We're building a small tracked search robot with this year's pupils, and the city's rescue team has agreed to take it on exercises. When a building comes down they need to look and listen inside before anyone crawls in. One robot a year is all we make, and the first should be in their hands this season. It sends picture and sound to their 5.8 GHz receiver, and temperature and gas readings to their 2.4 GHz data set. It needs lights, and a camera that looks 60° to each side, 50° up and 25° down.

It has to crawl through a slot 300 mm wide and 125 mm high, fit a 550 mm case, and weigh no more than 2.2 kg so one person can push it in at arm's length. It must get over a 100 mm edge, do at least 0.1 m/s on the flat, and free itself when it hangs on its belly, because nobody can reach it. Expect dry dust and sharp concrete. An exercise lasts 2.5 hours: two thirds watching, a quarter driving, a twelfth climbing. Keep the average at 8.5 W, and the supply at 7.4 V like our bench gear. The team's chargers give 5 V on a 5.5 x 2.1 mm plug. Where there's no mains it should gain some charge from daylight. I want one switch on the outside that stops everything.

Pupils will repair it with hand tools, and damage at one corner mustn't mean stripping the body. Our workshop has welding, sheet metal, lathes, mills, a wood shop, a laser cutter, filament and resin printers and an electronics bench. Outside we can get castings, moulded rubber, cut sheet, circuit boards, bearings, fasteners and hobby parts.

## Design

## What the rubble asks for

I size everything at the 2.2 kg limit, a weight of 21.6 N.

- **Grounded belly:** the robot lifts itself at both ends. On four contacts each carries 5.4 N, on two diagonal ones 10.8 N.
- **100 mm edge:** the front must rise above it, yet the whole machine must lie under 125 mm in the slot. So the height has to change.
- **Track pull:** for a moment one track may drag the whole weight, 21.6 N.
- **Energy:** 8.5 W for 2.5 h is 21.3 Wh.

## Four arms instead of a long track

| Layout | At the brief's limits | Result |
|---|---|---|
| Two fixed tracks with raised noses | The nose axis must reach 100 mm. With a 25 mm wheel radius the track stands 125 mm high for good | Fills the slot, can't lift its belly |
| Two main tracks, two front flippers | Four large drives, climbs the edge | Lifts the front only; a lump behind the middle strands it |
| Four swivelling tracked arms | Eight large drives | Flat for the slot, lifts both ends |

I take the four arms and accept the extra servos. The swivels are 170 mm apart and each idler is 135 mm from its swivel. With 24.8 mm to the tread, the stretched length is 170 + 2 × 159.8 = 490 mm. Each arm swings 114° up and down from level. With both arms of a side there, 170 − 2 × 135 × sin 24° − 2 × 24.8 leaves 10.6 mm between treads, or about 9 mm at the corners of pads that stay flat.

## Where the track motor sits

A standard servo inside the wheel fails on size: its 40.4 × 20 mm case has a 45 mm diagonal, and the toothed drum is 43 mm across. In the body it would need a second shaft through the swivel. So it sits at mid-arm, 49.5 mm from the swivel, and turns the shoulder wheel through a 5 mm wide belt and two equal 30-tooth pulleys. Its lead is then the only cable that crosses the joint.

## Torque, axis by axis

| Axis | Needs | Servo gives |
|---|---|---|
| Swivel, four contacts | 5.4 N × 0.135 m = 0.73 N m | 1.07 N m steady |
| Swivel, two contacts | 10.8 N × 0.135 m = 1.46 N m | 3.2 N m stall |
| Track, one pulling all | 21.6 N × 0.025 m = 0.54 N m | 0.33 N m steady, 1 N m stall |
| Camera tilt | 11 g at about 30 mm: 0.003 N m | 0.05 N m steady |

Two-contact standing with level arms is for moments only. It can be held once the arms slope more than about 43°.

## Keeping the load off the servo shaft

The track's middle lies 38.5 mm outside the middle of the shoulder bearings. A turned hub therefore runs in two 25 × 32 × 4 mm bearings, 6 mm between centres. When the servo stalls, the arm's tip bears 3.2 N m / 0.135 m = 24 N, and the outer bearing carries 24 × 41.5 / 6 = 166 N. The same push sideways at the tip gives 24 × 135 / 6 = 540 N. Both stay under the rating of 1.1 kN; the lower static rating, which governs such slow swings, is still to be checked. The servo's horn is screwed into the hub but stands 0.5 mm off the spline's end, so it passes torque only.

Two 4 mm dowels at radii of 9 and 8 mm drive the arm: 3.2 N m / 17 mm = 188 N each at stall. The unequal radii let the arm go on one way only. One M4 × 60 screw inside the wheel's aluminium axle sleeve holds the arm.

## An arm that bends without breaking its motor

Two forks hold the wheels, with the drive servo bolted between them. Alone, its plastic ears would take the arm's bending. Two slide rails and a tie plate bridge it. If the rails take everything, each key sees 24 N × 107.5 mm / 18.5 mm = 139 N, or 3.8 MPa of shear over 2.8 × 16 mm less the screw's hole. The rails also carry the track over edges, 0.4 mm inside its teeth.

The track is a stock corded belt of 3 mm pitch, 25 mm wide and 408 mm long, with 17 bonded rubber pads. Cords keep the pitch true on the 46-tooth wheels, and no mould is needed. The idler slides back 5 mm to let the belt over its flange; two set screws then jack it out to 20 N a strand.

## Materials and processes for a single robot

At one a year no tool pays back, so shapes are printed, and metal is kept for journals, threads and thin spacers.

| Pieces | Material | Process | What it asks of the shape |
|---|---|---|---|
| Tray, deck, power cover, cell lids, belly plate | PETG | Printed flat | Most seats face upward |
| Shoulder brackets, caps | PETG | Printed flat | Bracket alike top and bottom, so one serves four corners |
| Bearing housings, drive and idler wheels | PETG | Printed, seats bored | Walls round each seat |
| Shoulder and tip forks | PETG | Printed on edge | Prongs bend along the layers |
| Rails, tie plates, pulleys | PETG | Printed | Running face or flange on the bed |
| Turntable, camera cradle, panel frames | PETG | Printed | Supports under the turntable's pocket and the frames' clips |
| Hubs, sleeves, idler axles, spacers | Aluminium 6061-T6 | Turned; hubs and axles also drilled | Coaxial diameters |
| Track pads | Rubber | Laser-cut | Plain 12 × 25 mm outline |
| Main and light boards | FR4 | Etched, soldered | Flat outlines; main board also drilled |

Servos, horns, belts, bearings, cells, camera, radio parts, sensors and fasteners are bought.

## Power, and the switch that stops it

Two 3 Ah cells in series give 7.4 V and 22.2 Wh, and feed the eight large servos without a regulator. Two converters make 5 V, one for the camera servos and one for the electronics. With all eight drives stalled the pack gives 4 × 4 + 4 × 1.4 = 21.6 A, within the cells' 25 A but over the 20 A that the protection board bears for long; the slow 15 A fuse, at 1.4 times its rating, may take many minutes to blow, so the controller must cut stalled drives sooner, which isn't worked out yet. A 30 A rocker switch on the rear face cuts every drive. Apart from the cells in their holders, the solar panel and their leads, what stays live sits in a closed box on the deck. Sharp concrete could pierce a cell or short its leads ahead of the fuse, so each holder and its leads lie under a printed lid with 2 mm walls and a 2.5 mm roof, held by two screws. Its strength is to be tested; the pair adds about 40 g.

A 1 W panel and the 5 V socket feed one charger. The panel needs over 22 hours of full sun for a full charge, so it only tops up.

## Leads across moving joints

Each track servo's lead runs behind the drive belt, is tied to the fork, loops over the shoulder and enters through a 10 × 6 mm window that passes its plug. On the main board each kind of load has its own connector series or number of poles, so its plug fits no wrong rail there.

## Building and mending it

1. Build the four shoulders and bolt them to the tray; fit the pan servo and the lights' relay.
2. Hang the main board under the deck; lower the deck onto its pegs and screw it to the brackets.
3. Add camera head, sensors, cells with their lids, and panel.
4. Build each arm on the bench, push it onto its hub and tighten its screw.
5. Plug all leads into the main board through the belly, then close it. The plate's 45° edge means that a stone presses it into its seat.

To change an arm, take off the belly plate, unplug one lead, pull out its grommet and undo one M4 screw.

## Check against the brief

| Target | Verdict |
|---|---|
| 300 mm wide | Met: 262 mm over the bolt heads |
| 125 mm high | Met: arms level, 99 mm to the antenna's top, 118 mm with the camera fully up |
| 550 mm long | Met: 490 mm |
| 2.2 kg | Not shown: 2.0 kg estimated. The masses have to be summed at the prints' real infill, and the robot weighed |
| 100 mm edge | To be tested. The arm's tip clears it from 48° up |
| Frees its belly | Torque met on four contacts; grip to be tested |
| 0.1 m/s | 0.127 m/s at the servo's rated speed; to be tested under load |
| 2.5 h at 8.5 W, 7.4 V | Not shown: 22.2 / 8.5 = 2.6 h, a thin margin of 4% before ageing and cold; to be tested, and if it falls short, larger cells and holders must go in |
| Camera 60° aside, 50° up | Met: 75° and 60° |
| Camera 25° down | Met: 30° ahead, and 25° when panned over 12°. There the lens's edge hangs 40.5 × sin 25° + 8 × cos 25° = 24.4 mm below the tilt axis, which lies 53.5 mm above the swivels. Over the microphone 53.5 − 24.4 − 27.9 = 1.2 mm stay free. With mast and panel frames 8 mm lower, only 8° would clear microphone and gas sensor |
| Picture, sound, readings, lights | Fitted, though the main board's own parts, among them the 2.4 GHz radio, are not drawn; brightness and range to be tested, the range also to the side away from the antenna, where the solar panel stands level with it. The team must still tell us its receiver's channels and its data set's protocol |
| 5 V plug, daylight | Met: 5.5 × 2.1 mm socket, charger for 4 to 6 V; daylight is slow, 1 W in full sun |
| One stop switch | Met, but the arms go limp, as there is no brake |
| Corner repair | Met: an arm comes off as above; a shoulder also takes one more plug, two bolts, two deck screws and, in front, the panel's four screws |
| One a year, the first this season | Met for the number: no tooling. The date is open until the gas cut-off and the other changes named here are planned |
| Dry dust, sharp concrete | To be tested: only the shoulder bearings have rubber seals. The wheels need sealed bearings too, the tray's open front and corners need covers, and the bare lead loops at the shoulders sleeves |

**Weak spots still open:**
- A hard drop on an arm's tip can strip a swivel servo, because nothing slips. The hub needs a slipping coupling, which isn't in the model yet.
- A sideways push at an arm's tip bends the shoulder fork's prongs across their thin side, 3.5 and 4.5 mm; how much they bear is to be worked out and tested.
- Above about 40 N of pull a track's slack side goes loose and may jump teeth. More pretension or a limit on the pull has to prevent it.
- Nothing is flameproof, so the robot must stay out of explosive gas. Broken pipes can leak inside, so the gas sensor must trip a transistor switch that cuts off the whole main board well below the explosive limit and stays off, as the sensor goes dead too. Trip point and speed are to be tested, and a tripped robot lies where it is until the gas has gone and someone fetches it; whether the team can work with that must be asked.

The gas cut-off is still missed, and the model below is without it. Its circuit has to be worked out: a transistor that bears the main board's 23.3 A with all ten servos stalled, a latch that keeps it off, and a way to start while the gas sensor is cold and reads falsely. I won't release the robot until it is in.

design.py (build123d, millimetres) builds the pieces and their assembly, and ends with product, the parts list, where each made piece names the folder of its shop programs. Its other words: bodies: what moves as one, the first standing still; joins: how the copies of a body hold; joints: a tree, each at 0 in the pose drawn; couples: gears, screws, belts and cables; rolls: how it runs on the floor; cables: drawn only; order: each copy with the way it comes from, and how far; show: about six seconds of the product at work; along: threaded on before the wire is fixed; yearly: how many are made in a year; spec: the ratings, loads, sizes and flows of such a product; drives: what moves each axis; tools: tool points with their payload. Part 1 of 3:

FILE: design.py
"""Tracked rescue robot: a printed body on four swivelling tracked arms, with a pan and tilt camera, sensors and a solar panel."""
import math

from build123d import *


# ---------------------------------------------------------------- axes and pose
# Body coordinates: origin in the middle of the front swivel axis, x to the right as one faces the robot's front, y to the rear, z up. Left and right are meant so throughout.
WHEELBASE = 170  # front to rear swivel axis
ARM = 135  # swivel axis to idler axis
MOTOR_AT = 49.5  # swivel axis to the drive servo's shaft
TRACK_X = 102  # middle of the body to the middle of a track
SWING = 114  # each arm swings this far up and down from level; the two tracks of a side then stay 9 apart
PAN_Y, TILT_Z = 6, 53.5  # camera axes; so high, the lens clears the microphone when it looks 25 degrees down
PAN_SWING, TILT_DOWN, TILT_UP = 75, 30, 60
PITCH = 17
FRONT_DROOP = 60
TILT = 6

# ---------------------------------------------------------------- fits and screws
PRESS = 0.08  # a bearing's seat in PETG is bored this much under its size
SLIP = 0.02  # a turned axle or spigot is this much under its bore
SIDE_PLAY = 0.1  # each side of a wheel's inner rings
PLAY = 0.25  # round a servo in its window, and round other parts that drop in
LEAD_IN = 0.5
LAYER = 0.25  # printed heights are whole layers
M2_CLEAR, M3_CLEAR, M4_CLEAR = 2.4, 3.4, 4.3
PILOT_22, PILOT_30 = 1.75, 2.4  # for screws of 2.2 and of 2.9 or 3 that form their thread
M3_AF, M4_AF = 5.5, 7  # M3 nuts have a nylon insert, ISO 10511; all other threads in metal are set with thread-locker
M3_WASHER, M4_WASHER = (3.2, 7, 0.5), (4.3, 12, 1)  # bore, outside, thickness: ISO 7089 and ISO 7093
NUT_PLAY = 0.2
SUNK_HEAD = 6  # countersunk 3 mm screws for plastics
SUNK = 2.24  # head of an ISO 10642 screw, in diameters
INSERT_D, INSERT_L = 4, 4  # heat-set insert M3

# ---------------------------------------------------------------- standard servo, 40 x 20 class, and its disc horn
SV_L, SV_W, SV_UP, SV_DOWN = 40.4, 20, 10, 26.7  # case; up and down from the underside of the ears
SV_EARS, SV_EAR_T, SV_HOLE = 54.5, 2.5, 4.4
SV_PITCH, SV_ACROSS = 49.5, 10  # ear holes
SV_AX = 10.1  # shaft from the nearer end
SV_COLLAR, SV_COLLAR_H, SV_GEAR_COVER = 13, 1.6, 10
SV_SPLINE, SV_TEETH, SV_SPLINE_H = 5.9, 25, 3.8
SV_BOOT, SV_LEAD_Z = 2.4, -22.7  # the lead's rubber boot
SV_MID = SV_AX - SV_L / 2
SV_NEAR, SV_FAR = SV_MID + SV_PITCH / 2, SV_MID - SV_PITCH / 2
SV_TOP = SV_UP + SV_COLLAR_H + SV_SPLINE_H
SV_SIDES = (-SV_ACROSS / 2, SV_ACROSS / 2)
HORN_D, HORN_T, HORN_PCD, HORN_ABOVE = 20, 2.5, 14, 1.1  # 25-tooth aluminium disc with four M3
HORN_HUB, HORN_GRIP = 9, 3.5
HORN_HOLES = [(HORN_PCD / 2 * math.cos(a), HORN_PCD / 2 * math.sin(a)) for a in map(math.radians, (45, 135, 225, 315))]
HORN_SCREW_ROOM = 6.5

# ---------------------------------------------------------------- micro servo, 9 g class, and its single horn
MS_L, MS_W, MS_UP, MS_DOWN = 22.8, 12.2, 6.8, 15.9
MS_EARS, MS_EAR_T, MS_PITCH, MS_AX = 32.3, 2.5, 27.8, 6.1
MS_COLLAR, MS_COLLAR_H, MS_GEAR_COVER = 11.6, 4, 5.6
MS_SPLINE, MS_TEETH, MS_SPLINE_H = 4.8, 21, 3
MS_MID = MS_AX - MS_L / 2
MS_HOLES = (MS_MID + MS_PITCH / 2, MS_MID - MS_PITCH / 2)
MS_TOP = MS_UP + MS_COLLAR_H + MS_SPLINE_H
MH_HUB, MH_TIP, MH_REACH, MH_T, MH_ABOVE, MH_GRIP = 7, 4, 9, 1.5, 0.7, 2.7
MH_FLOOR = 1.25  # printed wall between a micro horn and its screw's head

# ---------------------------------------------------------------- bearings: bore, outside, width, inner ring's outside, outer ring's inside
B688 = (8, 16, 5, 10.6, 13.4)
B6705 = (25, 32, 4, 27.2, 29.8)

# ---------------------------------------------------------------- shoulder; z runs outward from the bracket's inner face, x toward the near end of the body
BODY_X = 46  # middle of the body to the brackets
BRACKET_T, BRACKET_H, BRACKET_NOSE = 12, 26, 22
BRACKET_TAIL = WHEELBASE / 2 - PLAY
BRACKET_BOLTS = (-50, -77)
DECK_SCREWS_AT = (-42, -65)
WINDOW_AT, WINDOW = -67, (10, 6)  # way for the arm's lead, through bracket and wall; its XH plug passes
GRIP_L, GRIP_SQUEEZE = 8, 0.3  # foam grommet in that window
HEAD_BORE, BOLT_SEAT, HOUSING_SEAT = 6.2, 8.5, 2  # thickness under the heads of the M3 bolts
CAP_T, CAP_KEY = 2, (3, 4, 1)
CAP_KEY_AT = 4.5
HOUSING_D, HOUSING_Z, HOUSING_H = 37, 11, 11.5
HOUSING_FOOT, HOUSING_TAIL, HOUSING_BORE = 3, 39, 30.2
HOUSING_LUGS, LUG_D = [(19.2, -9), (19.2, 9)], 5.5
BEARING_ZS = (12.5, 18.5)  # two 6705, one each side of a shoulder in the housing
HORN_FLOAT = 0.5  # the horn stands so far off the spline's end, so that neither housing nor arm presses on the servo's shaft
HORN_Z = -SV_EAR_T + SV_TOP + HORN_FLOAT + HORN_ABOVE
HUB_CUP = HORN_T + HORN_FLOAT
HUB_Z = HORN_Z - HUB_CUP
HUB_COLLAR_D, HUB_COLLAR, HUB_FACE = 27, BEARING_ZS[0] - HUB_Z, BEARING_ZS[1] + B6705[2] - HUB_Z
HUB_SPIGOT_D, HUB_SPIGOT, HUB_CUP_D, HUB_CHAMFER = 6, 6, HORN_D + 0.1, 0.4
HUB_SCREW_BORE, HUB_SCREW_SINK = 6, 3.2
DOWELS, DOWEL_D, DOWEL_L = [(9, 0), (-8, 0)], 4, 10  # they carry the arm's torque; their radii differ, so the arm goes on one way only
DOWEL_DEEP = 6.5

# ---------------------------------------------------------------- arm; x runs to the tip, z outward from the middle of the track
TOOTH_PITCH, TOOTH_LAND, TOOTH_R, TOOTH_SINK, TOOTH_PLAY = 3, 0.38, 0.9, 0.2, 0.15  # round-tooth 3M profile
WHEEL_TEETH, PULLEY_TEETH = 46, 30
WHEEL_R, PULLEY_R = (n * TOOTH_PITCH / (2 * math.pi) for n in (WHEEL_TEETH, PULLEY_TEETH))
TRACK_W, TRACK_PLAY, BELT_W, BELT_BACK = 25, 0.5, 5, 0.8
PADS, PAD_L, PAD_T = 17, 12, 2
PAD_R = WHEEL_R + BELT_BACK + PAD_T
DRUM_HALF, FLANGE_D, FLANGE_T = 14, 47, 5
WHEEL_HALF = DRUM_HALF + FLANGE_T
WHEEL_POCKET, SPOKES, SPOKE_T, WHEEL_BORE = (10, 18.5), 6, 1.75, 14.2
PULLEY_FACE, PULLEY_FLANGE_D, PULLEY_FLANGE_T, PULLEY_LIP = 6, 31, 2, 1.5
PULLEY_RECESS_D, PULLEY_WEB, KEY_WAY = 20.5, 2.5, 3.2
PULLEY_END = -WHEEL_HALF - PULLEY_FACE - PULLEY_FLANGE_T
AXLE_D, AXLE_HEAD_D, AXLE_HEAD_T = B688[0] - SLIP, 11, 1.5
IDLER_END = -WHEEL_HALF - 2.5  # the idler is wider on its inner side
RUN_GAP, BOSS_D = 1, 10.4  # between wheel and prong; bosses and spacers meet the inner rings only
SPACER = (B688[0] + SIDE_PLAY, BOSS_D, RUN_GAP - SIDE_PLAY)  # bore, outside, thickness
FORK_W, OUTER_T, TIP_PRONG_T, HUB_PRONG_T = 20, 3.5, 5.5, 4.5
OUTER_Z = WHEEL_HALF + RUN_GAP
FORK_FACE = OUTER_Z + OUTER_T
TIP_PRONG_Z = IDLER_END - RUN_GAP - TIP_PRONG_T
HUB_PRONG_Z = PULLEY_END - RUN_GAP - HUB_PRONG_T
HUB_END = HUB_Z + HUB_FACE + BODY_X - TRACK_X  # the hub's face
PRONG_END, HUB_PRONG_END, PRONG_CORNER = 9, 17, 3
SHOULDER_BLOCK, TIP_BLOCK = (24.5, 30.5), (-36, -29)
EAR_Z, WEB_T, WEB_STEP = -5.5, 6, 5.5  # underside of the drive servo's ears
EAR_NUT_DEEP, TIE_NUT_DEEP = 3, 1.5
SERVO_SLIDE = 0.8  # room at each end of the drive servo, which slides on its ear holes to tension the belt
SLACK, TENSION_SCREW = 5, 12  # the idler goes back so far for the track to pass its flange; length of its two set screws
TENSION_ZS = (OUTER_Z + OUTER_T / 2, IDLER_END - RUN_GAP - OUTER_T / 2)
SLOT_END = -B688[0] / 2 - SLACK
IDLER_SEAT, STUD_L, RELIEF, CENTRE_HOLE = TIP_PRONG_Z + M4_WASHER[2], 4, (3, 1.1), 1  # the idler axle's shoulder, and its M4 stud
RAIL_FACE, RAIL_W, RAIL_T, RAIL_WEB, RAIL_REACH = 20.1, 16, 2, 3, 10  # slide rails, 0.4 inside the track's teeth
RAIL_AT = (sum(SHOULDER_BLOCK) / 2, ARM + sum(TIP_BLOCK) / 2)
RAIL_KEY, RAIL_BOSS, RAIL_SCREW_Y, RAIL_NOTCH = (2.8, 1.5), 9, 16.5, (5.5, 2.25)
TIE_L, TIE_T = 58, 3
EAR_U = (MOTOR_AT - SV_NEAR, MOTOR_AT - SV_FAR)
EAR_HOLES = [(u, v) for u in EAR_U for v in SV_SIDES]
DRIVE_HORN_Z = EAR_Z - SV_TOP - HORN_ABOVE
STRAP_AT, STRAP_W, STRAP_T = 21, 2.5, 0.9
WIRE = 1.3  # one core of a servo's lead

# ---------------------------------------------------------------- tray and deck, in body coordinates
FLOOR_T, WALL_T, DECK_T = 2.5, 3, 3
BELLY_Z, RIM_Z = -BRACKET_H / 2, BRACKET_H / 2
FLOOR_Z, DECK_Z = BELLY_Z + FLOOR_T, RIM_Z + DECK_T
NOSE_Y, NOSE_X, FLOOR_Y, WALL_Y = -23, 33, -11, 40
POST_X, POST_W, POST_L, PEG_D = 28, 10, 8, 4
PEG_HOLE, PEG_SLOT = PEG_D + 2 * PLAY, 6  # the deck's holes for the front pegs, and the length of its slots for the rear ones
TAIL_Y = WHEELBASE - NOSE_Y
DECK_X, DECK_Y = 56.5, 12
DECK_NOTCH = (-3.5, 22, -13)  # from x, to x, back to y
RING_D, RING_BORE, RING_H = 32, 26, 2.5
PAN_EAR_Z, PAN_WALL_W, PAN_WALL_T, PAN_LEAD_GAP = 6, 12, 5.5, 8
RELAY_AT, RELAY_BOARD, RELAY_Z = (-6.5, -18.5), (24, 15, 1.5), -7
BOARD_W, BOARD_L, BOARD_T, BOARD_GAP = 76, 90, 1.6, 3  # the main board hangs face down under the deck, so its x points to the left
BOARD_HOLES, BOARD_HOLE_D, BOARD_BOSS = [(x, y) for x in (-33, 33) for y in (-39, 39)], 2.7, 6
HATCH, HATCH_R, HATCH_LAND, HATCH_PLAY = (80, 102), 2, 0.75, 0.1  # opening in the belly, under every plug of the main board and its USB port
BELLY_SCREW_AT, BELLY_LUG = (33.5, 38.5), (9, 11, 4.25)
GAS_X, GAS_Y, GAS_BOX, GAS_WALL = 45.5, -4, (22, 32, 5), 2
GAS_HOLES, GAS_CAN_Y = [(-7.5, 13), (7.5, 13)], -5.5
MIC_AT, MIC_BOARD, MODULE_PAD = (-25.5, 2), (15, 36, 1.5), 2
HOLDER, HOLDER_X, HOLDER_Y, HOLDER_Z, HOLDER_WALL = (21, 77, 20), 27.5, 69.5, 23, 1.5
HOLDER_FLOOR, HOLDER_SCREW_Z = 3, 2  # the screws' heads lie well under the cell
HOLDER_HOLES, PEDESTAL = (-23.5, 23.5), (18, 7)
LID_WALL, LID_ROOF, LID_H, LID_END = 2, 2.5, 22, 1.15  # lid over each holder; its inside height, and its room for an eyelet at each end
LID_GATE, LID_FOOT, LID_POST, LID_BORE = 6.5, 3, 8, 5  # height of the leads' way out; thickness under a screw's head, and the post round it
LID_AT = [(-14.75, -25), (-14.75, 25)]  # its screws, from the holder's middle; they stand on the inner side
CELL_D, CELL_L, TAG, EYELET_T = 18.4, 65, (8, 0.3), 0.4
CABLE_SLOTS = [(-33.5, 35.5, 10, 7), (-8.5, 35.5, 10, 7), (33.5, 35.5, 10, 7), (-41, 114.5, 6, 10), (-7, 153, 11, 11)]  # x, y, width, length; each passes its plug
PANEL, PANEL_Y, PANEL_Z = (110, 69, 2.5), 57, 61.5  # the tilt servo and its lead swing under its front edge
FRAME_X, FRAME_T, FRAME_REACH, FRAME_POST, FRAME_BAR, FRAME_RAIL = 42.5, 2, 11.5, 10, 3, 5.5
FOOT_Z, FOOT_OUT, FOOT_T = 19.5, 9.5, 2.5  # the feet reach out past the panel, so that it lifts off with its frames
FOOT_HOLE = (7, PANEL[1] / 2 + FOOT_OUT - 4)
CLIP_X, CLIP_BACK, CLIP_T, CLIP_LIP = (4, 9), 2, 1.5, 2
PANEL_TERMINAL, PANEL_TERMINALS = (5, 12, 0.8), [(-25, -20), (25, -20)]  # minus, plus
AERIAL_AT, AERIAL_LEAN, AERIAL_PLATE = (49.5, 54.5, 24), 45, (14, 13, 2.5)
SMA_D, SMA_AF = 6.35, 8  # SMA, 1/4-36
STALK_D, STALK_FOOT, STALK_R, STALK_TOP, DISC_D, DISC_SMALL = 3.6, 13, 34, 11, 22.4, 11.5
BOX_X, BOX_Y, BOX_TOP, BOX_WALL, REAR_T = 37, 112, 33.5, 1.75, 2.5  # closed box on the rear deck for all that is live with the switch off
COVER_T, COVER_RIM, COVER_SCREW_Y = 1.5, 1.5, 146
REAR_Z = (DECK_Z + BOX_TOP) / 2
JACK_X, FUSE_X, FUSE_D, FUSE_L = -25, 25, 12, 38
SWITCH_CUT, SWITCH_L, SWITCH_TAG, SWITCH_TAG_X = (28, 11), 20, (6.3, 8), 9.5  # KCD3, slim
POWER = 2.8  # 1.5 mm2 silicone wire
CELL_LEADS, CELL_LEAD_Z = (-7.9, 4.5), HOLDER_Z + HOLDER_FLOOR + 1.5  # the leads of a cell's front and rear tag, outward from its axis; both leave through the holder's rear wall
TAG_FOLD = 36  # middle of a cell to where its leads are soldered
SOLAR_LEAD_Z = 28
VIDEO, VIDEO_Y = (22, 30, 7), 65
CHARGER, CHARGER_AT = (18, 26, 5), (-24.5, 165)
GUARD, GUARD_Y = (48, 20, 3.5), 135
THERMO, THERMO_AT = (14, 18, 1.5), (-47, 146)
LIGHT, LIGHT_LEDS, LED = (10, 32, 1), (7.5, -9.5), (5, 5, 1.6)
LIGHT_PADS = [(-2.5, -14), (2.5, -14)]  # minus, plus; a spare pair lies at the top

# Sockets of the main board: x and y from its middle, and their turn. Each kind of load has its own series, so no plug fits a wrong rail
SWIVEL_SOCKETS = {f"swivel {k}": (-22.5 * side, 33 * end, 90 + 90 * end) for k, (side, end) in enumerate(((-1, -1), (1, -1), (-1, 1), (1, 1)), 1)}  # JST VH, lying
TRACK_SOCKETS = {f"track {k}": (-27 * side, (WHEELBASE / 2 + WINDOW_AT) * end, 90) for k, (side, end) in enumerate(((-1, -1), (1, -1), (-1, 1), (1, 1)), 1)}  # JST XH
HEAD_SOCKETS = {"pan": (4, -41, 0), "tilt": (8.5, -32.5, 0)}  # JST ZH
MODULE_SOCKETS = {"microphone": (33.5, -29.5, 90), "gas": (-33.5, -29.5, 90), "relay": (12.75, -40.5, 90), "temperature": (33.5, 29.5, 90)}  # JST PH
SOCKETS = {**SWIVEL_SOCKETS, **TRACK_SOCKETS, **HEAD_SOCKETS, **MODULE_SOCKETS}
XH, PH, ZH, VH = (9.9, 5.75, 7, 9.8), (7.9, 4.5, 6, 8), (6, 3.5, 4.5, 5.6), (11.8, 16, 8.5)  # length, width, height, and of the upright ones the height over the plug
VIDEO_SOCKET, POWER_SOCKET = (-8.5, -39), (7, 38)
VIDEO_PLUG, POWER_PLUG, PLUG_OUT = (12.4, 11.5, 6.1), (10.2, 13, 5.2), 3
POWER_PINS, POWER_PIN_D = [(POWER_SOCKET[0] + x, POWER_SOCKET[1] - 6.7) for x in (-2.5, 2.5)], 1.9  # XT30
SWIVEL_PINS, SWIVEL_PIN_D = [(x + 3.96 * n, y - math.copysign(6.8, y)) for x, y, _ in SWIVEL_SOCKETS.values() for n in (-1, 0, 1)], 1.7

# ---------------------------------------------------------------- camera head
TABLE_Z, TABLE_T = PAN_EAR_Z + MS_TOP + MH_ABOVE - MH_T, 4  # it runs 0.5 over the deck's ring
NECK_W, NECK_FOOT, NECK_H, NECK_Y = 13.5, 25, 11, 8.5
MAST_T, MAST_BACK, MAST_OVER = 7, 12.75, 11.5
LEAD_WAY = (4, 1.5)  # a micro servo goes in this far off its place, where its lead has a groove so deep
CAMERA_SEAT = 2  # cheek under the head of a camera's screw
CAMERA_W, CAMERA_L, CAMERA_BACK, LENS_D, LENS_L = 21, 12, 16.5, 16, 13
CHEEK_T, CHEEK_H, CRADLE_BACK, CHEEK_HUB = 4, 14, 2, 13
TILT_EAR_X = CAMERA_W / 2 + MH_T - MH_ABOVE - MS_TOP
CAMERA_SCREW = CAMERA_BACK + CAMERA_L / 2

UP = (Align.CENTER, Align.CENTER, Align.MIN)
DOWN = (Align.CENTER, Align.CENTER, Align.MAX)


# ================================================================ features, added to the part that is being built
def block(x0, x1, y0, y1, z0, z1):
    return Solid.make_box(abs(x1 - x0), abs(y1 - y0), abs(z1 - z0), Plane((min(x0, x1), min(y0, y1), min(z0, z1))))


def rods(spots, d, z0, z1):
    return [Solid.make_cylinder(d / 2, abs(z1 - z0), Plane((x, y, min(z0, z1)))) for x, y in spots]


def cones(spots, d0, d1, z0, z1):
    return [Solid.make_cone(d0 / 2, d1 / 2, z1 - z0, Plane((x, y, z0))) for x, y in spots]


def hexagons(spots, af, z0, z1, turn=0):
    with BuildSketch(Plane.XY.offset(z0)) as outline:
        with Locations(*spots):
            RegularPolygon(af / 2, 6, major_radius=False, rotation=turn)
    return [Solid.extrude(face, (0, 0, z1 - z0)) for face in outline.sketch.faces()]


def turned(profile):
    """A body of revolution about z, from (radius, z) corners."""
    return Solid.revolve(Face(Wire.make_polygon([(r, 0, z) for r, z in profile])), 360, Axis.Z)


def spline(d, teeth, z0, z1):
    corners = [Vector(d / 2 - 0.3 * (k % 2), 0, z0).rotate(Axis.Z, k * 180 / teeth) for k in range(2 * teeth)]
    return Solid.extrude(Face(Wire.make_polygon(corners)), (0, 0, z1 - z0))


def grooves(teeth, pitch_r, phase, z0, z1):
    r = pitch_r - TOOTH_LAND - TOOTH_SINK
    turns = [math.pi / 2 + (k + phase) * 2 * math.pi / teeth for k in range(teeth)]
    return rods([(r * math.cos(a), r * math.sin(a)) for a in turns], 2 * (TOOTH_R + TOOTH_PLAY), z0, z1)


def on_loop(span, r, s, out):
    """The point s along a belt's pitch line, from the top of the first wheel, and out outside it."""
    half = span + math.pi * r
    s %= 2 * half
    if s >= half:
        x, y = on_loop(span, r, s - half, out)
        return span - x, -y
    a = max(s - span, 0) / r
    return min(s, span) + (r + out) * math.sin(a), (r + out) * math.cos(a)


def loop_teeth(span, r):
    count = round(2 * (span + math.pi * r) / TOOTH_PITCH)
    return [on_loop(span, r, (k + 0.5) * TOOTH_PITCH, -TOOTH_LAND - TOOTH_SINK) for k in range(count)]


def micro_horn_outline(play):
    with BuildSketch() as outline:
        Circle(MH_HUB / 2 + play)
        with Locations((MH_REACH / 2, 0)):
            SlotCenterToCenter(MH_REACH, MH_TIP + 2 * play)
    return outline.sketch.face()


def both_ends(y):
    return y, WHEELBASE - y


DECK_SCREWS = [(s * (BODY_X + BRACKET_T / 2), y) for s in (-1, 1) for u in DECK_SCREWS_AT for y in both_ends(-u)]
BELLY_SCREWS = [(s * BELLY_SCREW_AT[0], y) for s in (-1, 1) for y in both_ends(BELLY_SCREW_AT[1])]
FRONT_POSTS, REAR_POSTS = ([(s * POST_X, y) for s in (-1, 1)] for y in (NOSE_Y + POST_L / 2, TAIL_Y - FLOOR_T - POST_L / 2))
POSTS = FRONT_POSTS + REAR_POSTS
COVER_SCREWS = [(s * (BOX_X - BOX_WALL - 2), COVER_SCREW_Y) for s in (-1, 1)]
FOOT_SCREWS = [(s * (FRAME_X + FOOT_HOLE[0]), PANEL_Y + e * FOOT_HOLE[1]) for s in (-1, 1) for e in (-1, 1)]
HOLDER_SCREWS = [(s * HOLDER_X, HOLDER_Y + y) for s in (-1, 1) for y in HOLDER_HOLES]
LID_SCREWS = [(s * (HOLDER_X + x), HOLDER_Y + y) for s in (-1, 1) for x, y in LID_AT]
BOARD_SCREWS = [(x, WHEELBASE / 2 + y) for x, y in BOARD_HOLES]
GAS_SCREWS = [(GAS_X + x, GAS_Y + y) for x, y in GAS_HOLES]
PAN_SCREWS = [(0, PAN_Y - u) for u in MS_HOLES]
AERIAL = Pos(*AERIAL_AT) * Rot(0, AERIAL_LEAN, 0)


# ================================================================ body
def hatch(play):
    """The opening in the belly. Its edges slope at 45 degrees: the plate lies flush, and a stone presses it into its seat."""
    slope = FLOOR_T - HATCH_LAND
    with BuildPart() as opening:
        with BuildSketch(Plane.XY.offset(BELLY_Z + HATCH_LAND)) as outline:
            with Locations((0, WHEELBASE / 2)):
                RectangleRounded(*[size + 2 * (slope - play) for size in HATCH], HATCH_R + slope - play)
        extrude(amount=slope, taper=45)
        extrude(outline.sketch, amount=-HATCH_LAND)
    return opening.part


def make_body_tray():
    with BuildPart() as tray:
        with BuildSketch(Plane.XY.offset(BELLY_Z)) as floor:
            with Locations((0, WHEELBASE / 2)):
                Rectangle(2 * BODY_X, WHEELBASE - 2 * FLOOR_Y)
                Rectangle(2 * NOSE_X, WHEELBASE - 2 * NOSE_Y)
            fillet(floor.vertices().filter_by(lambda v: abs(v.X) > NOSE_X + 1), 3)
        extrude(amount=FLOOR_T)
        add(hatch(0), mode=Mode.SUBTRACT)
        for s in (-1, 1):  # side walls, with the brackets' bolt holes and the windows for the arms' leads
            add(block(s * (BODY_X - WALL_T), s * BODY_X, *both_ends(WALL_Y), FLOOR_Z, RIM_Z))
        with BuildSketch(Plane.YZ):
            with Locations(*[(y, 0) for u in BRACKET_BOLTS for y in both_ends(-u)]):
                Circle(M3_CLEAR / 2)
            with Locations(*[(y, 0) for y in both_ends(-WINDOW_AT)]):
                Rectangle(*WINDOW)
        extrude(amount=BODY_X, both=True, mode=Mode.SUBTRACT)
        w, l, h = BELLY_LUG
        for x, y in BELLY_SCREWS:  # lugs for the belly plate, across the corners of its opening
            inward = math.copysign(1, WHEELBASE / 2 - y)
            add(block(x - w / 2, x + w / 2, y + inward * (INSERT_D - l), y + inward * INSERT_D, FLOOR_Z, FLOOR_Z + h))
            add(block(x, math.copysign(BODY_X - WALL_T / 2, x), y, y + inward * INSERT_D, FLOOR_Z, FLOOR_Z + h))
        add(rods(BELLY_SCREWS, INSERT_D, FLOOR_Z, FLOOR_Z + h), mode=Mode.SUBTRACT)
        with Locations(*[(x, y, FLOOR_Z) for x, y in POSTS]):  # the front posts carry the lights
            Box(POST_W, POST_L, RIM_Z - FLOOR_Z, align=UP)
        add(block(-NOSE_X, NOSE_X, TAIL_Y - FLOOR_T, TAIL_Y, FLOOR_Z, RIM_Z))  # rear wall
        add(rods(POSTS, PEG_D, RIM_Z, DECK_Z - 1) + cones(POSTS, PEG_D, PEG_D - 2 * LEAD_IN, DECK_Z - 1, DECK_Z - 1 + LEAD_IN))  # pegs that locate the deck
        front, rear = PAN_Y - MS_AX - PLAY, PAN_Y - MS_AX + MS_L + PLAY  # the pan servo's walls; it slides in from the right, where the front one is open for its lead
        add(block(-PAN_WALL_W / 2, PAN_WALL_W / 2, rear, rear + PAN_WALL_T, FLOOR_Z, PAN_EAR_Z))
        add(block(-PAN_WALL_W * 3 / 4, PAN_WALL_W / 4, front - PAN_WALL_T, front, FLOOR_Z, PAN_EAR_Z))
        add(block(-PAN_WALL_W / 4, PAN_WALL_W / 4, front - PAN_WALL_T, front, FLOOR_Z, FLOOR_Z + PAN_LEAD_GAP), mode=Mode.SUBTRACT)
        add(rods(PAN_SCREWS, PILOT_22, PAN_EAR_Z - 7.5, PAN_EAR_Z), mode=Mode.SUBTRACT)
        x, y = RELAY_AT  # pad for the relay module
        add(block(x - RELAY_BOARD[0] / 2 + 2, x + RELAY_BOARD[0] / 2 - 2, NOSE_Y, y + RELAY_BOARD[1] / 2, FLOOR_Z, RELAY_Z))
    return tray.part


def countersinks(spots, d, clear, face, depth):
    """Holes for ISO 10642 screws, from a face at z = face upward."""
    return rods(spots, clear, face, face + depth) + cones(spots, SUNK * d, d, face, face + (SUNK - 1) * d / 2)


def make_belly_plate():
    with BuildPart() as plate:
        add(hatch(HATCH_PLAY))
        add(countersinks(BELLY_SCREWS, 3, M3_CLEAR, BELLY_Z, FLOOR_T), mode=Mode.SUBTRACT)
    return plate.part


def box_inside(play):
    with BuildSketch() as outline:
        with Locations((0, (BOX_Y + BOX_WALL + TAIL_Y - REAR_T) / 2)):
            Rectangle(2 * (BOX_X - BOX_WALL - play), TAIL_Y - REAR_T - BOX_Y - BOX_WALL - 2 * play)
        with Locations(*COVER_SCREWS):
            Circle(BOARD_BOSS / 2 + play, mode=Mode.SUBTRACT)
    return outline.sketch.face()


def make_deck():
    with BuildPart() as deck:
        with BuildSketch(Plane.XY.offset(RIM_Z)):
            with Locations((0, WHEELBASE / 2)):
                RectangleRounded(2 * DECK_X, WHEELBASE - 2 * DECK_Y, 3)
                Rectangle(2 * NOSE_X, WHEELBASE - 2 * NOSE_Y)
            with Locations((NOSE_X, GAS_Y - GAS_BOX[1] / 2)):
                Rectangle(DECK_X - NOSE_X, GAS_BOX[1] + 10, align=Align.MIN)
            with Locations(((DECK_NOTCH[0] + DECK_NOTCH[1]) / 2, NOSE_Y)):  # the video harness drops into the nose here
                RectangleRounded(DECK_NOTCH[1] - DECK_NOTCH[0], 2 * (DECK_NOTCH[2] - NOSE_Y), 3, mode=Mode.SUBTRACT)
        extrude(amount=DECK_T)
        add(block(-BOX_X, BOX_X, BOX_Y, TAIL_Y, RIM_Z, BOX_TOP))  # box for protection board, charger, fuse, switch and socket
        extrude(Pos(0, 0, DECK_Z) * box_inside(0), amount=BOX_TOP - DECK_Z, dir=(0, 0, 1), mode=Mode.SUBTRACT)
        with BuildSketch(Plane.XZ.offset(-TAIL_Y)):
            with Locations((0, REAR_Z)):
                Rectangle(SWITCH_CUT[0] + PLAY, SWITCH_CUT[1] + PLAY)
            with Locations((JACK_X, REAR_Z)):
                Circle(4 + PLAY / 2)
            with Locations((FUSE_X, REAR_Z)):
                Circle((FUSE_D + PLAY) / 2)
        extrude(amount=REAR_T, mode=Mode.SUBTRACT)
        with BuildSketch(Plane.XZ.offset(-BOX_Y)):  # the leads of cells and panel fill their holes
            with Locations(*[(s * (HOLDER_X + x), CELL_LEAD_Z) for s in (-1, 1) for x in CELL_LEADS]):
                Circle(POWER / 2 + PLAY)
            with Locations((0, SOLAR_LEAD_Z)):
                SlotCenterToCenter(2, 2)
        extrude(amount=-BOX_WALL, mode=Mode.SUBTRACT)
        add(rods(COVER_SCREWS, PILOT_22, BOX_TOP - 6.5, BOX_TOP), mode=Mode.SUBTRACT)
        add(rods([(0, PAN_Y)], RING_D, DECK_Z, DECK_Z + RING_H))  # ring under the turntable
        add(rods([(0, PAN_Y)], RING_BORE, RIM_Z, DECK_Z + RING_H), mode=Mode.SUBTRACT)
        with BuildSketch(Plane.XY.offset(DECK_Z)):  # box under the gas sensor
            with Locations((GAS_X, GAS_Y)):
                Rectangle(*GAS_BOX[:2])
            with Locations((GAS_X, GAS_Y - 2)):
                Rectangle(GAS_BOX[0] - 2 * GAS_WALL, GAS_BOX[1] - 2 * GAS_WALL - 4, mode=Mode.SUBTRACT)
            with Locations((GAS_X - GAS_BOX[0] / 2, GAS_Y + 6)):
                Rectangle(3 * GAS_WALL, 6, mode=Mode.SUBTRACT)
        extrude(amount=GAS_BOX[2])
        with Locations(*[(x, y, DECK_Z) for x, y in HOLDER_SCREWS]):
            Box(*PEDESTAL, HOLDER_Z - DECK_Z, align=UP)
        add(rods(LID_SCREWS, BOARD_BOSS, DECK_Z, HOLDER_Z))  # posts under the cells' lids
        for s in (-1, 1):  # pads under the frames' feet
            for e in (-1, 1):
                edge = PANEL_Y + e * PANEL[1] / 2
                add(block(s * FRAME_X, s * (FRAME_X + FRAME_REACH), edge + e * FOOT_OUT, edge - e * FRAME_POST, DECK_Z, FOOT_Z))
        with BuildSketch(Plane.XY.offset(DECK_Z)):  # rims that locate the taped modules
            for (w, l, _), at in ((VIDEO, (0, VIDEO_Y)), (CHARGER, CHARGER_AT), (GUARD, (0, GUARD_Y))):
                with Locations(at):
                    Rectangle(w + 3, l + 3)
                    Rectangle(w + 2 * PLAY, l + 2 * PLAY, mode=Mode.SUBTRACT)
        extrude(amount=0.75)
        add(rods(BOARD_SCREWS, BOARD_BOSS, DECK_Z, FOOT_Z))  # the main board's screws come from below
        add(rods(BOARD_SCREWS, PILOT_22, RIM_Z, FOOT_Z - 1), mode=Mode.SUBTRACT)
        with BuildSketch(Plane.XY.offset(RIM_Z)):
            for x, y, w, l in CABLE_SLOTS:
                with Locations((x, y)):
                    RectangleRounded(w, l, 1)
        extrude(amount=DECK_T, mode=Mode.SUBTRACT)
        x, y, z = AERIAL_AT  # sloping seat for the aerial's socket, on two cheeks
        rise, wide, t = AERIAL_PLATE[0] / 2 * math.sqrt(0.5), AERIAL_PLATE[1], AERIAL_PLATE[2] * math.sqrt(2)
        with BuildSketch(Plane.XZ.offset(-y)):
            Polygon((x - rise, DECK_Z), (DECK_X, DECK_Z), (DECK_X, z - DECK_X + x), (x - rise, z + rise), align=None)
        extrude(amount=wide / 2, both=True)
        with BuildSketch(Plane.XZ.offset(-y)):
            Polygon((x - rise, DECK_Z), (x + z - t - DECK_Z, DECK_Z), (x - rise, z + rise - t), align=None)
        extrude(amount=wide / 2 - 1.75, both=True, mode=Mode.SUBTRACT)
        add([AERIAL * rods([(0, 0)], SMA_D + PLAY, -AERIAL_PLATE[2] - 1, 1)[0], AERIAL * hexagons([(0, 0)], SMA_AF + 2 * PLAY, -25, -AERIAL_PLATE[2])[0]], mode=Mode.SUBTRACT)
        add(rods(DECK_SCREWS, M3_CLEAR, RIM_Z, DECK_Z) + rods(FRONT_POSTS, PEG_HOLE, RIM_Z, DECK_Z), mode=Mode.SUBTRACT)
        with BuildSketch(Plane.XY.offset(RIM_Z)):  # the rear pegs hold the deck sideways only, so that deck and tray may differ in length
            with Locations(*REAR_POSTS):
                SlotOverall(PEG_SLOT, PEG_HOLE, rotation=90)
        extrude(amount=DECK_T, mode=Mode.SUBTRACT)
        add(cones(DECK_SCREWS, 3, SUNK_HEAD, DECK_Z - 1.5, DECK_Z), mode=Mode.SUBTRACT)
        add(rods(HOLDER_SCREWS, PILOT_30, RIM_Z, HOLDER_Z), mode=Mode.SUBTRACT)
        add(rods(LID_SCREWS, PILOT_22, DECK_Z, HOLDER_Z), mode=Mode.SUBTRACT)
        add(rods(FOOT_SCREWS, INSERT_D, FOOT_Z - INSERT_L - 1, FOOT_Z), mode=Mode.SUBTRACT)
        add(rods(GAS_SCREWS, PILOT_22, RIM_Z + 1.5, DECK_Z + GAS_BOX[2]), mode=Mode.SUBTRACT)
        with Locations((*MIC_AT, DECK_Z), (*THERMO_AT, DECK_Z)):
            Box(9, 14, MODULE_PAD, align=UP)
        add(rods([MIC_AT, THERMO_AT], PILOT_22, RIM_Z, DECK_Z + MODULE_PAD), mode=Mode.SUBTRACT)
    return deck.part


def make_power_cover():
    with BuildPart() as cover:
        add(block(-BOX_X, BOX_X, BOX_Y, TAIL_Y, BOX_TOP, BOX_TOP + COVER_T))
        chamfer(cover.edges().group_by(Axis.Z)[-1], LEAD_IN)
        with BuildSketch(Plane.XY.offset(BOX_TOP)):  # rim that locates and stiffens it
            add(box_inside(PLAY))
            add(box_inside(PLAY + COVER_RIM), mode=Mode.SUBTRACT)
        extrude(amount=-COVER_RIM)
        add(rods(COVER_SCREWS, M2_CLEAR, BOX_TOP, BOX_TOP + COVER_T), mode=Mode.SUBTRACT)
    return cover.part


def make_cell_lid():
    """Shares its holder's origin and prints on its roof; one piece serves both sides."""
    w, l = HOLDER[0] / 2 + PLAY, HOLDER[1] / 2 + LID_END
    with BuildPart() as lid:
        with BuildSketch():
            RectangleRounded(2 * (w + LID_WALL), 2 * (l + LID_WALL), 3)
            with Locations(*LID_AT):
                Rectangle(LID_POST, LID_POST)
        extrude(amount=LID_H + LID_ROOF)
        add(block(-w, w, -l, l, 0, LID_H), mode=Mode.SUBTRACT)
        add(block(-w, w, -l - LID_WALL, l + LID_WALL, 0, LID_GATE), mode=Mode.SUBTRACT)  # the cell's leads pass under its end
        add(rods(LID_AT, M2_CLEAR, 0, LID_FOOT) + rods(LID_AT, LID_BORE, LID_FOOT, LID_H + LID_ROOF), mode=Mode.SUBTRACT)
    return lid.part


def make_panel_frame():
    """Stands on z = 0 with its inner face at x = 0; one piece serves both sides."""
    top, edge = PANEL_Z - FOOT_Z, PANEL[1] / 2
    with BuildPart() as frame:
        add(block(0, FRAME_T, -edge, edge, top - FRAME_RAIL, top))
        for e in (-1, 1):
            add(block(0, FRAME_T, e * edge, e * (edge - FRAME_POST), 0, top))
            add(block(0, FRAME_REACH, e * (edge + FOOT_OUT), e * (edge - FRAME_POST), 0, FOOT_T))
            add(block(*CLIP_X, e * (edge + PLAY + CLIP_BACK), e * (edge - CLIP_LIP), top - FRAME_BAR, top + PANEL[2] + PLAY + CLIP_T))  # clip round the panel's edge
            with BuildSketch(Plane.XZ.offset(-e * (edge - FRAME_POST / 2))):  # shelf with its gusset
                Polygon((FRAME_T, top - FRAME_BAR - 2), (FRAME_T + 2, top - FRAME_BAR), (FRAME_REACH - 1.5, top - FRAME_BAR), (FRAME_REACH, top - 1.5), (FRAME_REACH, top), (FRAME_T, top), align=None)
            extrude(amount=FRAME_POST / 2, both=True)
        add(block(0, FRAME_REACH, -edge - PLAY, edge + PLAY, top, top + PANEL[2] + PLAY), mode=Mode.SUBTRACT)
        add(rods([(FOOT_HOLE[0], e * FOOT_HOLE[1]) for e in (-1, 1)], M3_CLEAR, 0, FOOT_T), mode=Mode.SUBTRACT)
    return frame.part


# ================================================================ shoulder
def housing_outline(play):
    with BuildSketch() as outline:
        Circle(HOUSING_D / 2 + play)
        with Locations((-HOUSING_TAIL / 2, 0)):
            RectangleRounded(HOUSING_TAIL + 2 * play, SV_W + 2 + 2 * play, 3)
        with Locations(*[(x - 3, y) for x, y in HOUSING_LUGS]):
            SlotCenterToCenter(6, LUG_D + 2 * play)
    return outline.sketch.face()


def make_shoulder_bracket():
    half = BRACKET_H / 2
    with BuildPart() as bracket:
        add(block(-BRACKET_TAIL, BRACKET_NOSE, -half, half, 0, BRACKET_T))
        with Locations((SV_MID, 0, 0)):  # window for the servo
            Box(SV_L + 2 * PLAY, SV_W + 2 * PLAY, BRACKET_T, align=UP, mode=Mode.SUBTRACT)
        add(Solid.extrude(Pos(0, 0, HOUSING_Z) * housing_outline(0.15), (0, 0, BRACKET_T)), mode=Mode.SUBTRACT)  # seat that centres the housing
        add(block(SV_AX, BRACKET_NOSE, -half, half, HOUSING_Z, BRACKET_T), mode=Mode.SUBTRACT)
        near, far, bolts = [(SV_NEAR, v) for v in SV_SIDES], [(SV_FAR, v) for v in SV_SIDES], [(u, 0) for u in BRACKET_BOLTS]
        add(rods(near + far + bolts, M3_CLEAR, 0, BRACKET_T), mode=Mode.SUBTRACT)
        add(rods(near + bolts, HEAD_BORE, BOLT_SEAT, BRACKET_T), mode=Mode.SUBTRACT)
        add(rods(HOUSING_LUGS, PILOT_22, 3, BRACKET_T), mode=Mode.SUBTRACT)
        with BuildSketch(Plane.XZ):  # the deck's screws; top and bottom are alike, so one bracket serves all four corners
            with Locations(*[(u, BRACKET_T / 2) for u in DECK_SCREWS_AT]):
                Circle(PILOT_30 / 2)
        extrude(amount=half, both=True, mode=Mode.SUBTRACT)
        with Locations((WINDOW_AT, 0, 0)):
            Box(*WINDOW, BRACKET_T, align=UP, mode=Mode.SUBTRACT)
        with BuildSketch(Plane.YZ.offset(BRACKET_NOSE)):  # the cap's screw and keys
            with Locations((0, BRACKET_T / 2)):
                Circle(PILOT_30 / 2)
        extrude(amount=-9, mode=Mode.SUBTRACT)
        with Locations(*[(BRACKET_NOSE, e * CAP_KEY_AT, BRACKET_T / 2) for e in (-1, 1)]):
            Box(2 * (CAP_KEY[2] + PLAY), CAP_KEY[0] + PLAY, CAP_KEY[1] + 2 * PLAY, mode=Mode.SUBTRACT)
    return bracket.part


def make_bracket_cap():
    """A bumper on the bracket's end; z points out of its face."""
    with BuildPart() as cap:
        Box(BRACKET_T, BRACKET_H, CAP_T, align=UP)
        chamfer(cap.edges().group_by(Axis.Z)[-1], LEAD_IN)
        with Locations((0, -CAP_KEY_AT), (0, CAP_KEY_AT)):
            Box(CAP_KEY[1], CAP_KEY[0], CAP_KEY[2], align=DOWN)
        Hole(M3_CLEAR / 2)
    return cap.part


def make_bearing_housing():
    """A bearing goes in from each side, against the shoulder between them."""
    seat, inner, outer = (B6705[1] - PRESS) / 2, BEARING_ZS[0] + B6705[2] - HOUSING_Z, BEARING_ZS[1] - HOUSING_Z
    with BuildPart() as housing:
        extrude(housing_outline(0), amount=HOUSING_FOOT)
        with BuildSketch(Plane.XY.offset(HOUSING_FOOT)):
            Circle(HOUSING_D / 2)
        extrude(amount=HOUSING_H - HOUSING_FOOT)
        chamfer(housing.edges().group_by(Axis.Z)[-1], LEAD_IN)
        add(turned([(0, 0), (seat + LEAD_IN, 0), (seat, LEAD_IN), (seat, inner), (HOUSING_BORE / 2, inner), (HOUSING_BORE / 2, outer), (seat, outer),
                    (seat, HOUSING_H - LEAD_IN), (seat + LEAD_IN, HOUSING_H), (0, HOUSING_H)]), mode=Mode.SUBTRACT)
        add(rods([(SV_FAR, v) for v in SV_SIDES], M3_CLEAR, 0, HOUSING_FOOT) + rods(HOUSING_LUGS, M2_CLEAR, 0, HOUSING_FOOT), mode=Mode.SUBTRACT)
        add(rods([(SV_FAR, v) for v in SV_SIDES], HEAD_BORE, HOUSING_SEAT, HOUSING_FOOT), mode=Mode.SUBTRACT)
    return housing.part


def make_shoulder_hub():
    """A cup over the horn, which floats on its spline and passes torque only. The collar behind the inner bearing holds the arm on."""
    r, c, top, spigot = B6705[0] / 2, HUB_CHAMFER, HUB_FACE + HUB_SPIGOT, (HUB_SPIGOT_D - SLIP) / 2
    with BuildPart() as hub:
        with BuildSketch(Plane.XZ):
            Polygon((0, HUB_CUP), (HUB_CUP_D / 2, HUB_CUP), (HUB_CUP_D / 2, c), (HUB_CUP_D / 2 + c, 0), (HUB_COLLAR_D / 2, 0), (HUB_COLLAR_D / 2, HUB_COLLAR), (r, HUB_COLLAR),
                    (r, HUB_FACE - c), (r - c, HUB_FACE), (spigot, HUB_FACE), (spigot, top - c), (spigot - c, top), (0, top), align=None)
        revolve(axis=Axis.Z)
        add(rods([(0, 0)], 4, 0, top) + rods(HORN_HOLES, M3_CLEAR, 0, HUB_FACE) + rods(HORN_HOLES, HUB_SCREW_BORE, HUB_FACE - HUB_SCREW_SINK, HUB_FACE), mode=Mode.SUBTRACT)
        add(rods(DOWELS, DOWEL_D - SLIP, HUB_FACE - DOWEL_DEEP, HUB_FACE), mode=Mode.SUBTRACT)
    return hub.part


# ================================================================ arm
def prong(end, root, z0, thick):
    """A flat prong from root to end along x, with chamfered corners at its end."""
    w, c = FORK_W / 2, math.copysign(PRONG_CORNER, end - root)
    corners = [(root, -w), (end - c, -w), (end, PRONG_CORNER - w), (end, w - PRONG_CORNER), (end - c, w), (root, w)]
    return Solid.extrude(Face(Wire.make_polygon([(x, y, z0) for x, y in corners])), (0, 0, thick))


def fork_fixings(ear, rail):
    """Holes and nut pockets for the servo's ear and for the tie plate; groove and pilot hole for both rails."""
    spots, af, w, (key, deep) = [(ear, v) for v in SV_SIDES], M3_AF + NUT_PLAY, FORK_W / 2, RAIL_KEY
    grooves = [block(rail - (key + NUT_PLAY) / 2, rail + (key + NUT_PLAY) / 2, e * (w - deep - LAYER), e * w, -RAIL_W / 2 - PLAY, RAIL_W / 2 + PLAY) for e in (-1, 1)]
    return (rods(spots, M3_CLEAR, EAR_Z, FORK_FACE) + hexagons(spots, af, EAR_Z + WEB_T - EAR_NUT_DEEP, EAR_Z + WEB_T, 30)
            + hexagons(spots, af, OUTER_Z, OUTER_Z + TIE_NUT_DEEP, 30) + grooves + [Plane.XZ * rods([(rail, 0)], PILOT_30, -w, w)[0]])


def make_shoulder_fork():
    w, servo_end, inner, boss = FORK_W / 2, MOTOR_AT - SV_AX - SERVO_SLIDE, HUB_PRONG_Z + HUB_PRONG_T, RUN_GAP - SIDE_PLAY
    with BuildPart() as fork:
        add(prong(-PRONG_END, servo_end, OUTER_Z, OUTER_T))
        add(prong(-HUB_PRONG_END, SHOULDER_BLOCK[1], HUB_PRONG_Z, HUB_PRONG_T))
        add(block(*SHOULDER_BLOCK, -w, w, inner, OUTER_Z))
        add(block(SHOULDER_BLOCK[1], servo_end, -w, w, EAR_Z, EAR_Z + WEB_T))
        with BuildSketch(Plane.XY.offset(HUB_END)):  # lies on the hub and on the outer bearing's inner ring
            Circle(HUB_COLLAR_D / 2)
            Rectangle(HUB_COLLAR_D, FORK_W, mode=Mode.INTERSECT)
        extrude(amount=HUB_PRONG_Z - HUB_END)
        add(cones([(0, 0)], BOSS_D + RUN_GAP, BOSS_D, inner, inner + boss) + cones([(0, 0)], BOSS_D, BOSS_D + RUN_GAP, OUTER_Z - boss, OUTER_Z))
        add(rods([(0, 0)], B688[0], HUB_END, FORK_FACE) + rods([(0, 0)], AXLE_HEAD_D + 2 * PLAY, FORK_FACE - AXLE_HEAD_T, FORK_FACE), mode=Mode.SUBTRACT)
        add(rods(DOWELS, DOWEL_D, HUB_END, inner) + cones(DOWELS, DOWEL_D + 2 * LEAD_IN, DOWEL_D, HUB_END, HUB_END + LEAD_IN), mode=Mode.SUBTRACT)
        add(fork_fixings(EAR_U[0], RAIL_AT[0]), mode=Mode.SUBTRACT)
    return fork.part


def make_tip_fork():
    """Its origin is on the idler's axis."""
    w, inner, seat = FORK_W / 2, TIP_PRONG_Z + TIP_PRONG_T, M4_WASHER[1] / 2 + PLAY
    servo_end, ear_end = MOTOR_AT - SV_AX + SV_L + SERVO_SLIDE - ARM, EAR_U[1] + M3_WASHER[1] / 2 + PLAY - ARM
    with BuildPart() as fork:
        add(prong(PRONG_END, servo_end, OUTER_Z, OUTER_T))
        add(prong(PRONG_END, TIP_BLOCK[0], TIP_PRONG_Z, TIP_PRONG_T))
        add(block(*TIP_BLOCK, -w, w, inner, OUTER_Z))
        add(block(servo_end, TIP_BLOCK[0], -w, w, EAR_Z, EAR_Z + WEB_T))
        add(block(ear_end, TIP_BLOCK[0], -w, w, EAR_Z - WEB_STEP, EAR_Z))
        chamfer(fork.edges().filter_by(Axis.Y).group_by(Axis.Z)[0].sort_by(Axis.X)[0], 2)
        with BuildSketch():  # open slots for the axle; its set screws bear on their flat ends
            with Locations((PRONG_END, 0)):
                RectangleRounded(2 * (PRONG_END - SLOT_END), B688[0] + PLAY, 1.5)
                Rectangle(*[(B688[0] + PLAY + 2 * LEAD_IN) * math.sqrt(0.5)] * 2, rotation=45)
        extrude(amount=-TIP_PRONG_Z, both=True, mode=Mode.SUBTRACT)
        with BuildSketch(Plane.XY.offset(TIP_PRONG_Z)):  # the washer lies flush
            with Locations((PRONG_END, 0)):
                SlotCenterToCenter(2 * (PRONG_END + SLACK), 2 * seat)
        extrude(amount=IDLER_SEAT - TIP_PRONG_Z, mode=Mode.SUBTRACT)
        add(fork_fixings(EAR_U[1] - ARM, RAIL_AT[1] - ARM), mode=Mode.SUBTRACT)
    return fork.part


def make_slide_rail():
    """Carries the track over a step's edge. Keyed and screwed into both forks, the two rails also take the arm's bending off the drive servo."""
    w, under, (key, deep), (notch, notch_h) = FORK_W / 2, RAIL_FACE - RAIL_T, RAIL_KEY, RAIL_NOTCH
    first, last = SHOULDER_BLOCK[0], ARM + TIP_BLOCK[1]
    start, end, spots = first - RAIL_REACH, last + RAIL_REACH, [(u, 0) for u in RAIL_AT]
    along_y = Plane(origin=(0, 0, 0), x_dir=(1, 0, 0), z_dir=(0, 1, 0))
    with BuildPart() as rail:
        with BuildSketch():  # running face, with a ramp at each end
            Polygon((start, under), (end, under), (end, under + LEAD_IN), (end - RAIL_T, RAIL_FACE), (start + RAIL_T, RAIL_FACE), (start, under + LEAD_IN), align=None)
        extrude(amount=RAIL_W / 2, both=True)
        with BuildSketch():  # web, with a notch that holds the servo's lead
            Polygon((first, w + PLAY), (last, w + PLAY), (end, under), (start, under), align=None)
            with Locations((RAIL_AT[0] + RAIL_BOSS / 2, w)):
                Rectangle(notch, notch_h, align=Align.MIN, mode=Mode.SUBTRACT)
        extrude(amount=RAIL_WEB / 2, both=True)
        add([along_y * boss for boss in rods(spots, RAIL_BOSS, w, under)])
        add([block(u - key / 2, u + key / 2, w - deep, under, -RAIL_W / 2, RAIL_W / 2) for u in RAIL_AT])
        holes = rods(spots, M3_CLEAR, 0, RAIL_FACE) + cones(spots, 3, SUNK_HEAD, RAIL_SCREW_Y - 1.5, RAIL_SCREW_Y) + rods(spots, HEAD_BORE, RAIL_SCREW_Y, RAIL_FACE)
        add([along_y * hole for hole in holes], mode=Mode.SUBTRACT)
    return rail.part


def make_axle_sleeve():
    """The drive wheel's axle. It sits on the hub's spigot, and the M4 screw inside it clamps metal to metal."""
    r, c, head, socket = AXLE_D / 2, HUB_CHAMFER, FORK_FACE - AXLE_HEAD_T, HUB_END + HUB_SPIGOT + LEAD_IN
    with BuildPart() as sleeve:
        with BuildSketch(Plane.XZ):
            Polygon((HUB_SPIGOT_D / 2, HUB_END), (r - c / 2, HUB_END), (r, HUB_END + c / 2), (r, head), (AXLE_HEAD_D / 2, head), (AXLE_HEAD_D / 2, FORK_FACE),
                    (SUNK * 2, FORK_FACE), (M4_CLEAR / 2, FORK_FACE - SUNK * 2 + M4_CLEAR / 2), (M4_CLEAR / 2, socket), (HUB_SPIGOT_D / 2, socket), align=None)
        revolve(axis=Axis.Z)
    return sleeve.part

def make_idler_axle():
    """A set screw through each end jacks it along the fork's slots; the nut draws the washer against its shoulder, not against the plastic."""
    r, c, head, neck, tip = AXLE_D / 2, HUB_CHAMFER, AXLE_HEAD_D / 2, IDLER_SEAT - RELIEF[1], IDLER_SEAT - STUD_L
    with BuildPart() as axle:
        with BuildSketch(Plane.XZ):
            with BuildLine():
                Polyline((0, FORK_FACE + AXLE_HEAD_T), (0, tip + CENTRE_HOLE), (CENTRE_HOLE, tip), (2 - c, tip), (2, tip + c), (2, neck), (RELIEF[0] / 2, neck), (RELIEF[0] / 2, IDLER_SEAT),
                         (r - c, IDLER_SEAT), (r, IDLER_SEAT + c), (r, FORK_FACE), (head, FORK_FACE), (head, FORK_FACE + LEAD_IN))
                TangentArc((0, FORK_FACE + AXLE_HEAD_T), (head, FORK_FACE + LEAD_IN), tangent=(1, 0))
            make_face()
        revolve(axis=Axis.Z)
        add([Plane.YZ * hole for hole in rods([(0, z) for z in TENSION_ZS], 3, -r - 1, r + 1)], mode=Mode.SUBTRACT)  # M3
    return axle.part


def make_tie_plate():
    with BuildPart() as plate:
        with BuildSketch():
            RectangleRounded(TIE_L, FORK_W, 1)
            with GridLocations(SV_PITCH, SV_ACROSS, 2, 2):
                Circle(M3_CLEAR / 2, mode=Mode.SUBTRACT)
        extrude(amount=TIE_T)
    return plate.part


def wheel(pulley):
    """A toothed drum between two sloped flanges, which lead the track in and print without support."""
    drum, rim, hub = WHEEL_R - TOOTH_LAND, FLANGE_D / 2, PULLEY_R - TOOTH_LAND
    end, seat, face = PULLEY_END if pulley else IDLER_END, (B688[1] - PRESS) / 2, -WHEEL_HALF if pulley else IDLER_END
    heel, toe, lip, floor = TRACK_W / 2 + TRACK_PLAY, face + FLANGE_T + 1, PULLEY_END + PULLEY_FLANGE_T, WHEEL_HALF - B688[2]
    outside = [(0, WHEEL_HALF), (rim, WHEEL_HALF), (rim, DRUM_HALF), (drum, heel), (drum, toe), (rim, toe - PULLEY_LIP), (rim, face)]
    if pulley:
        outside += [(hub, -WHEEL_HALF), (hub, lip), (hub + PULLEY_LIP, lip - PULLEY_LIP), (hub + PULLEY_LIP, end)]
    with BuildPart() as part:
        add(turned(outside + [(0, end)]))
        add(turned([(0, WHEEL_HALF), (seat + LEAD_IN, WHEEL_HALF), (seat, WHEEL_HALF - LEAD_IN), (seat, floor), (WHEEL_BORE / 2, floor),
                    (WHEEL_BORE / 2, end + B688[2]), (seat, end + B688[2]), (seat, end + LEAD_IN), (seat + LEAD_IN, end), (0, end)]), mode=Mode.SUBTRACT)
        r0, r1 = WHEEL_POCKET
        ridge = -DRUM_HALF - 2
        with BuildPart(mode=Mode.SUBTRACT):  # pockets between the spokes, with pointed roofs
            add(turned([(r0, WHEEL_HALF), (r1, WHEEL_HALF), (r1, ridge + (r1 - r0) / 2), ((r0 + r1) / 2, ridge), (r0, ridge + (r1 - r0) / 2)]))
            with PolarLocations(r1, SPOKES, 15):
                Box(2 * r1, SPOKE_T, 3 * WHEEL_HALF, mode=Mode.SUBTRACT)
        add(grooves(WHEEL_TEETH, WHEEL_R, 0.5, toe, heel), mode=Mode.SUBTRACT)
        if pulley:
            add(grooves(PULLEY_TEETH, PULLEY_R, 0.5, lip, -WHEEL_HALF), mode=Mode.SUBTRACT)
    return part.part


def make_drive_wheel():
    return wheel(True)


def make_idler_wheel():
    return wheel(False)


def make_drive_pulley():
    """Its origin is on the horn's face; z points to the servo. It has one flange, so it slides into the belt."""
    hub, end = PULLEY_R - TOOTH_LAND, PULLEY_END - DRIVE_HORN_Z
    z0 = end + PULLEY_FLANGE_T
    z1, seat = z0 + PULLEY_FACE + PULLEY_LIP, HORN_D / 2 + 0.1
    with BuildPart() as pulley:
        add(turned([(PULLEY_RECESS_D / 2, end), (PULLEY_FLANGE_D / 2, end), (PULLEY_FLANGE_D / 2, z0), (hub, z0), (hub, z1 - LEAD_IN), (hub - LEAD_IN, z1),
                    (seat + LEAD_IN, z1), (seat, z1 - LEAD_IN), (seat, 0), (HORN_SCREW_ROOM / 2, 0), (HORN_SCREW_ROOM / 2, -PULLEY_WEB), (PULLEY_RECESS_D / 2, -PULLEY_WEB)]))
        add(grooves(PULLEY_TEETH, PULLEY_R, 0, z0, z1) + rods(HORN_HOLES, M3_CLEAR, -PULLEY_WEB, 0), mode=Mode.SUBTRACT)
        add(rods([(-SV_NEAR, v) for v in SV_SIDES], KEY_WAY, end, z0), mode=Mode.SUBTRACT)  # the key passes here to the ear bolts, when the belt is tensioned
    return pulley.part


def ring(bore, outside, high):
    with BuildPart() as part:
        with BuildSketch():
            Circle(outside / 2)
            Circle(bore / 2, mode=Mode.SUBTRACT)
        extrude(amount=high)
    return part.part


def make_idler_spacer():
    """Travels with the axle, between a prong and an inner ring."""
    return ring(*SPACER)


def toothed_belt(span, r, width):
    """An endless 3M belt, with its cords on the pitch line."""
    with BuildPart() as belt:
        with BuildSketch():
            with Locations((span / 2, 0)):
                SlotCenterToCenter(span, 2 * (r + BELT_BACK))
                SlotCenterToCenter(span, 2 * (r - TOOTH_LAND), mode=Mode.SUBTRACT)
            with Locations(*loop_teeth(span, r)):
                Circle(TOOTH_R)
        extrude(amount=width / 2, both=True)
    return belt.part


def make_track():
    return toothed_belt(ARM, WHEEL_R, TRACK_W)


def make_track_pad():
    with BuildPart() as pad:
        with BuildSketch():
            Rectangle(PAD_L, TRACK_W)
        extrude(amount=PAD_T)
    return pad.part


def make_drive_belt():
    return toothed_belt(MOTOR_AT, PULLEY_R, BELT_W)
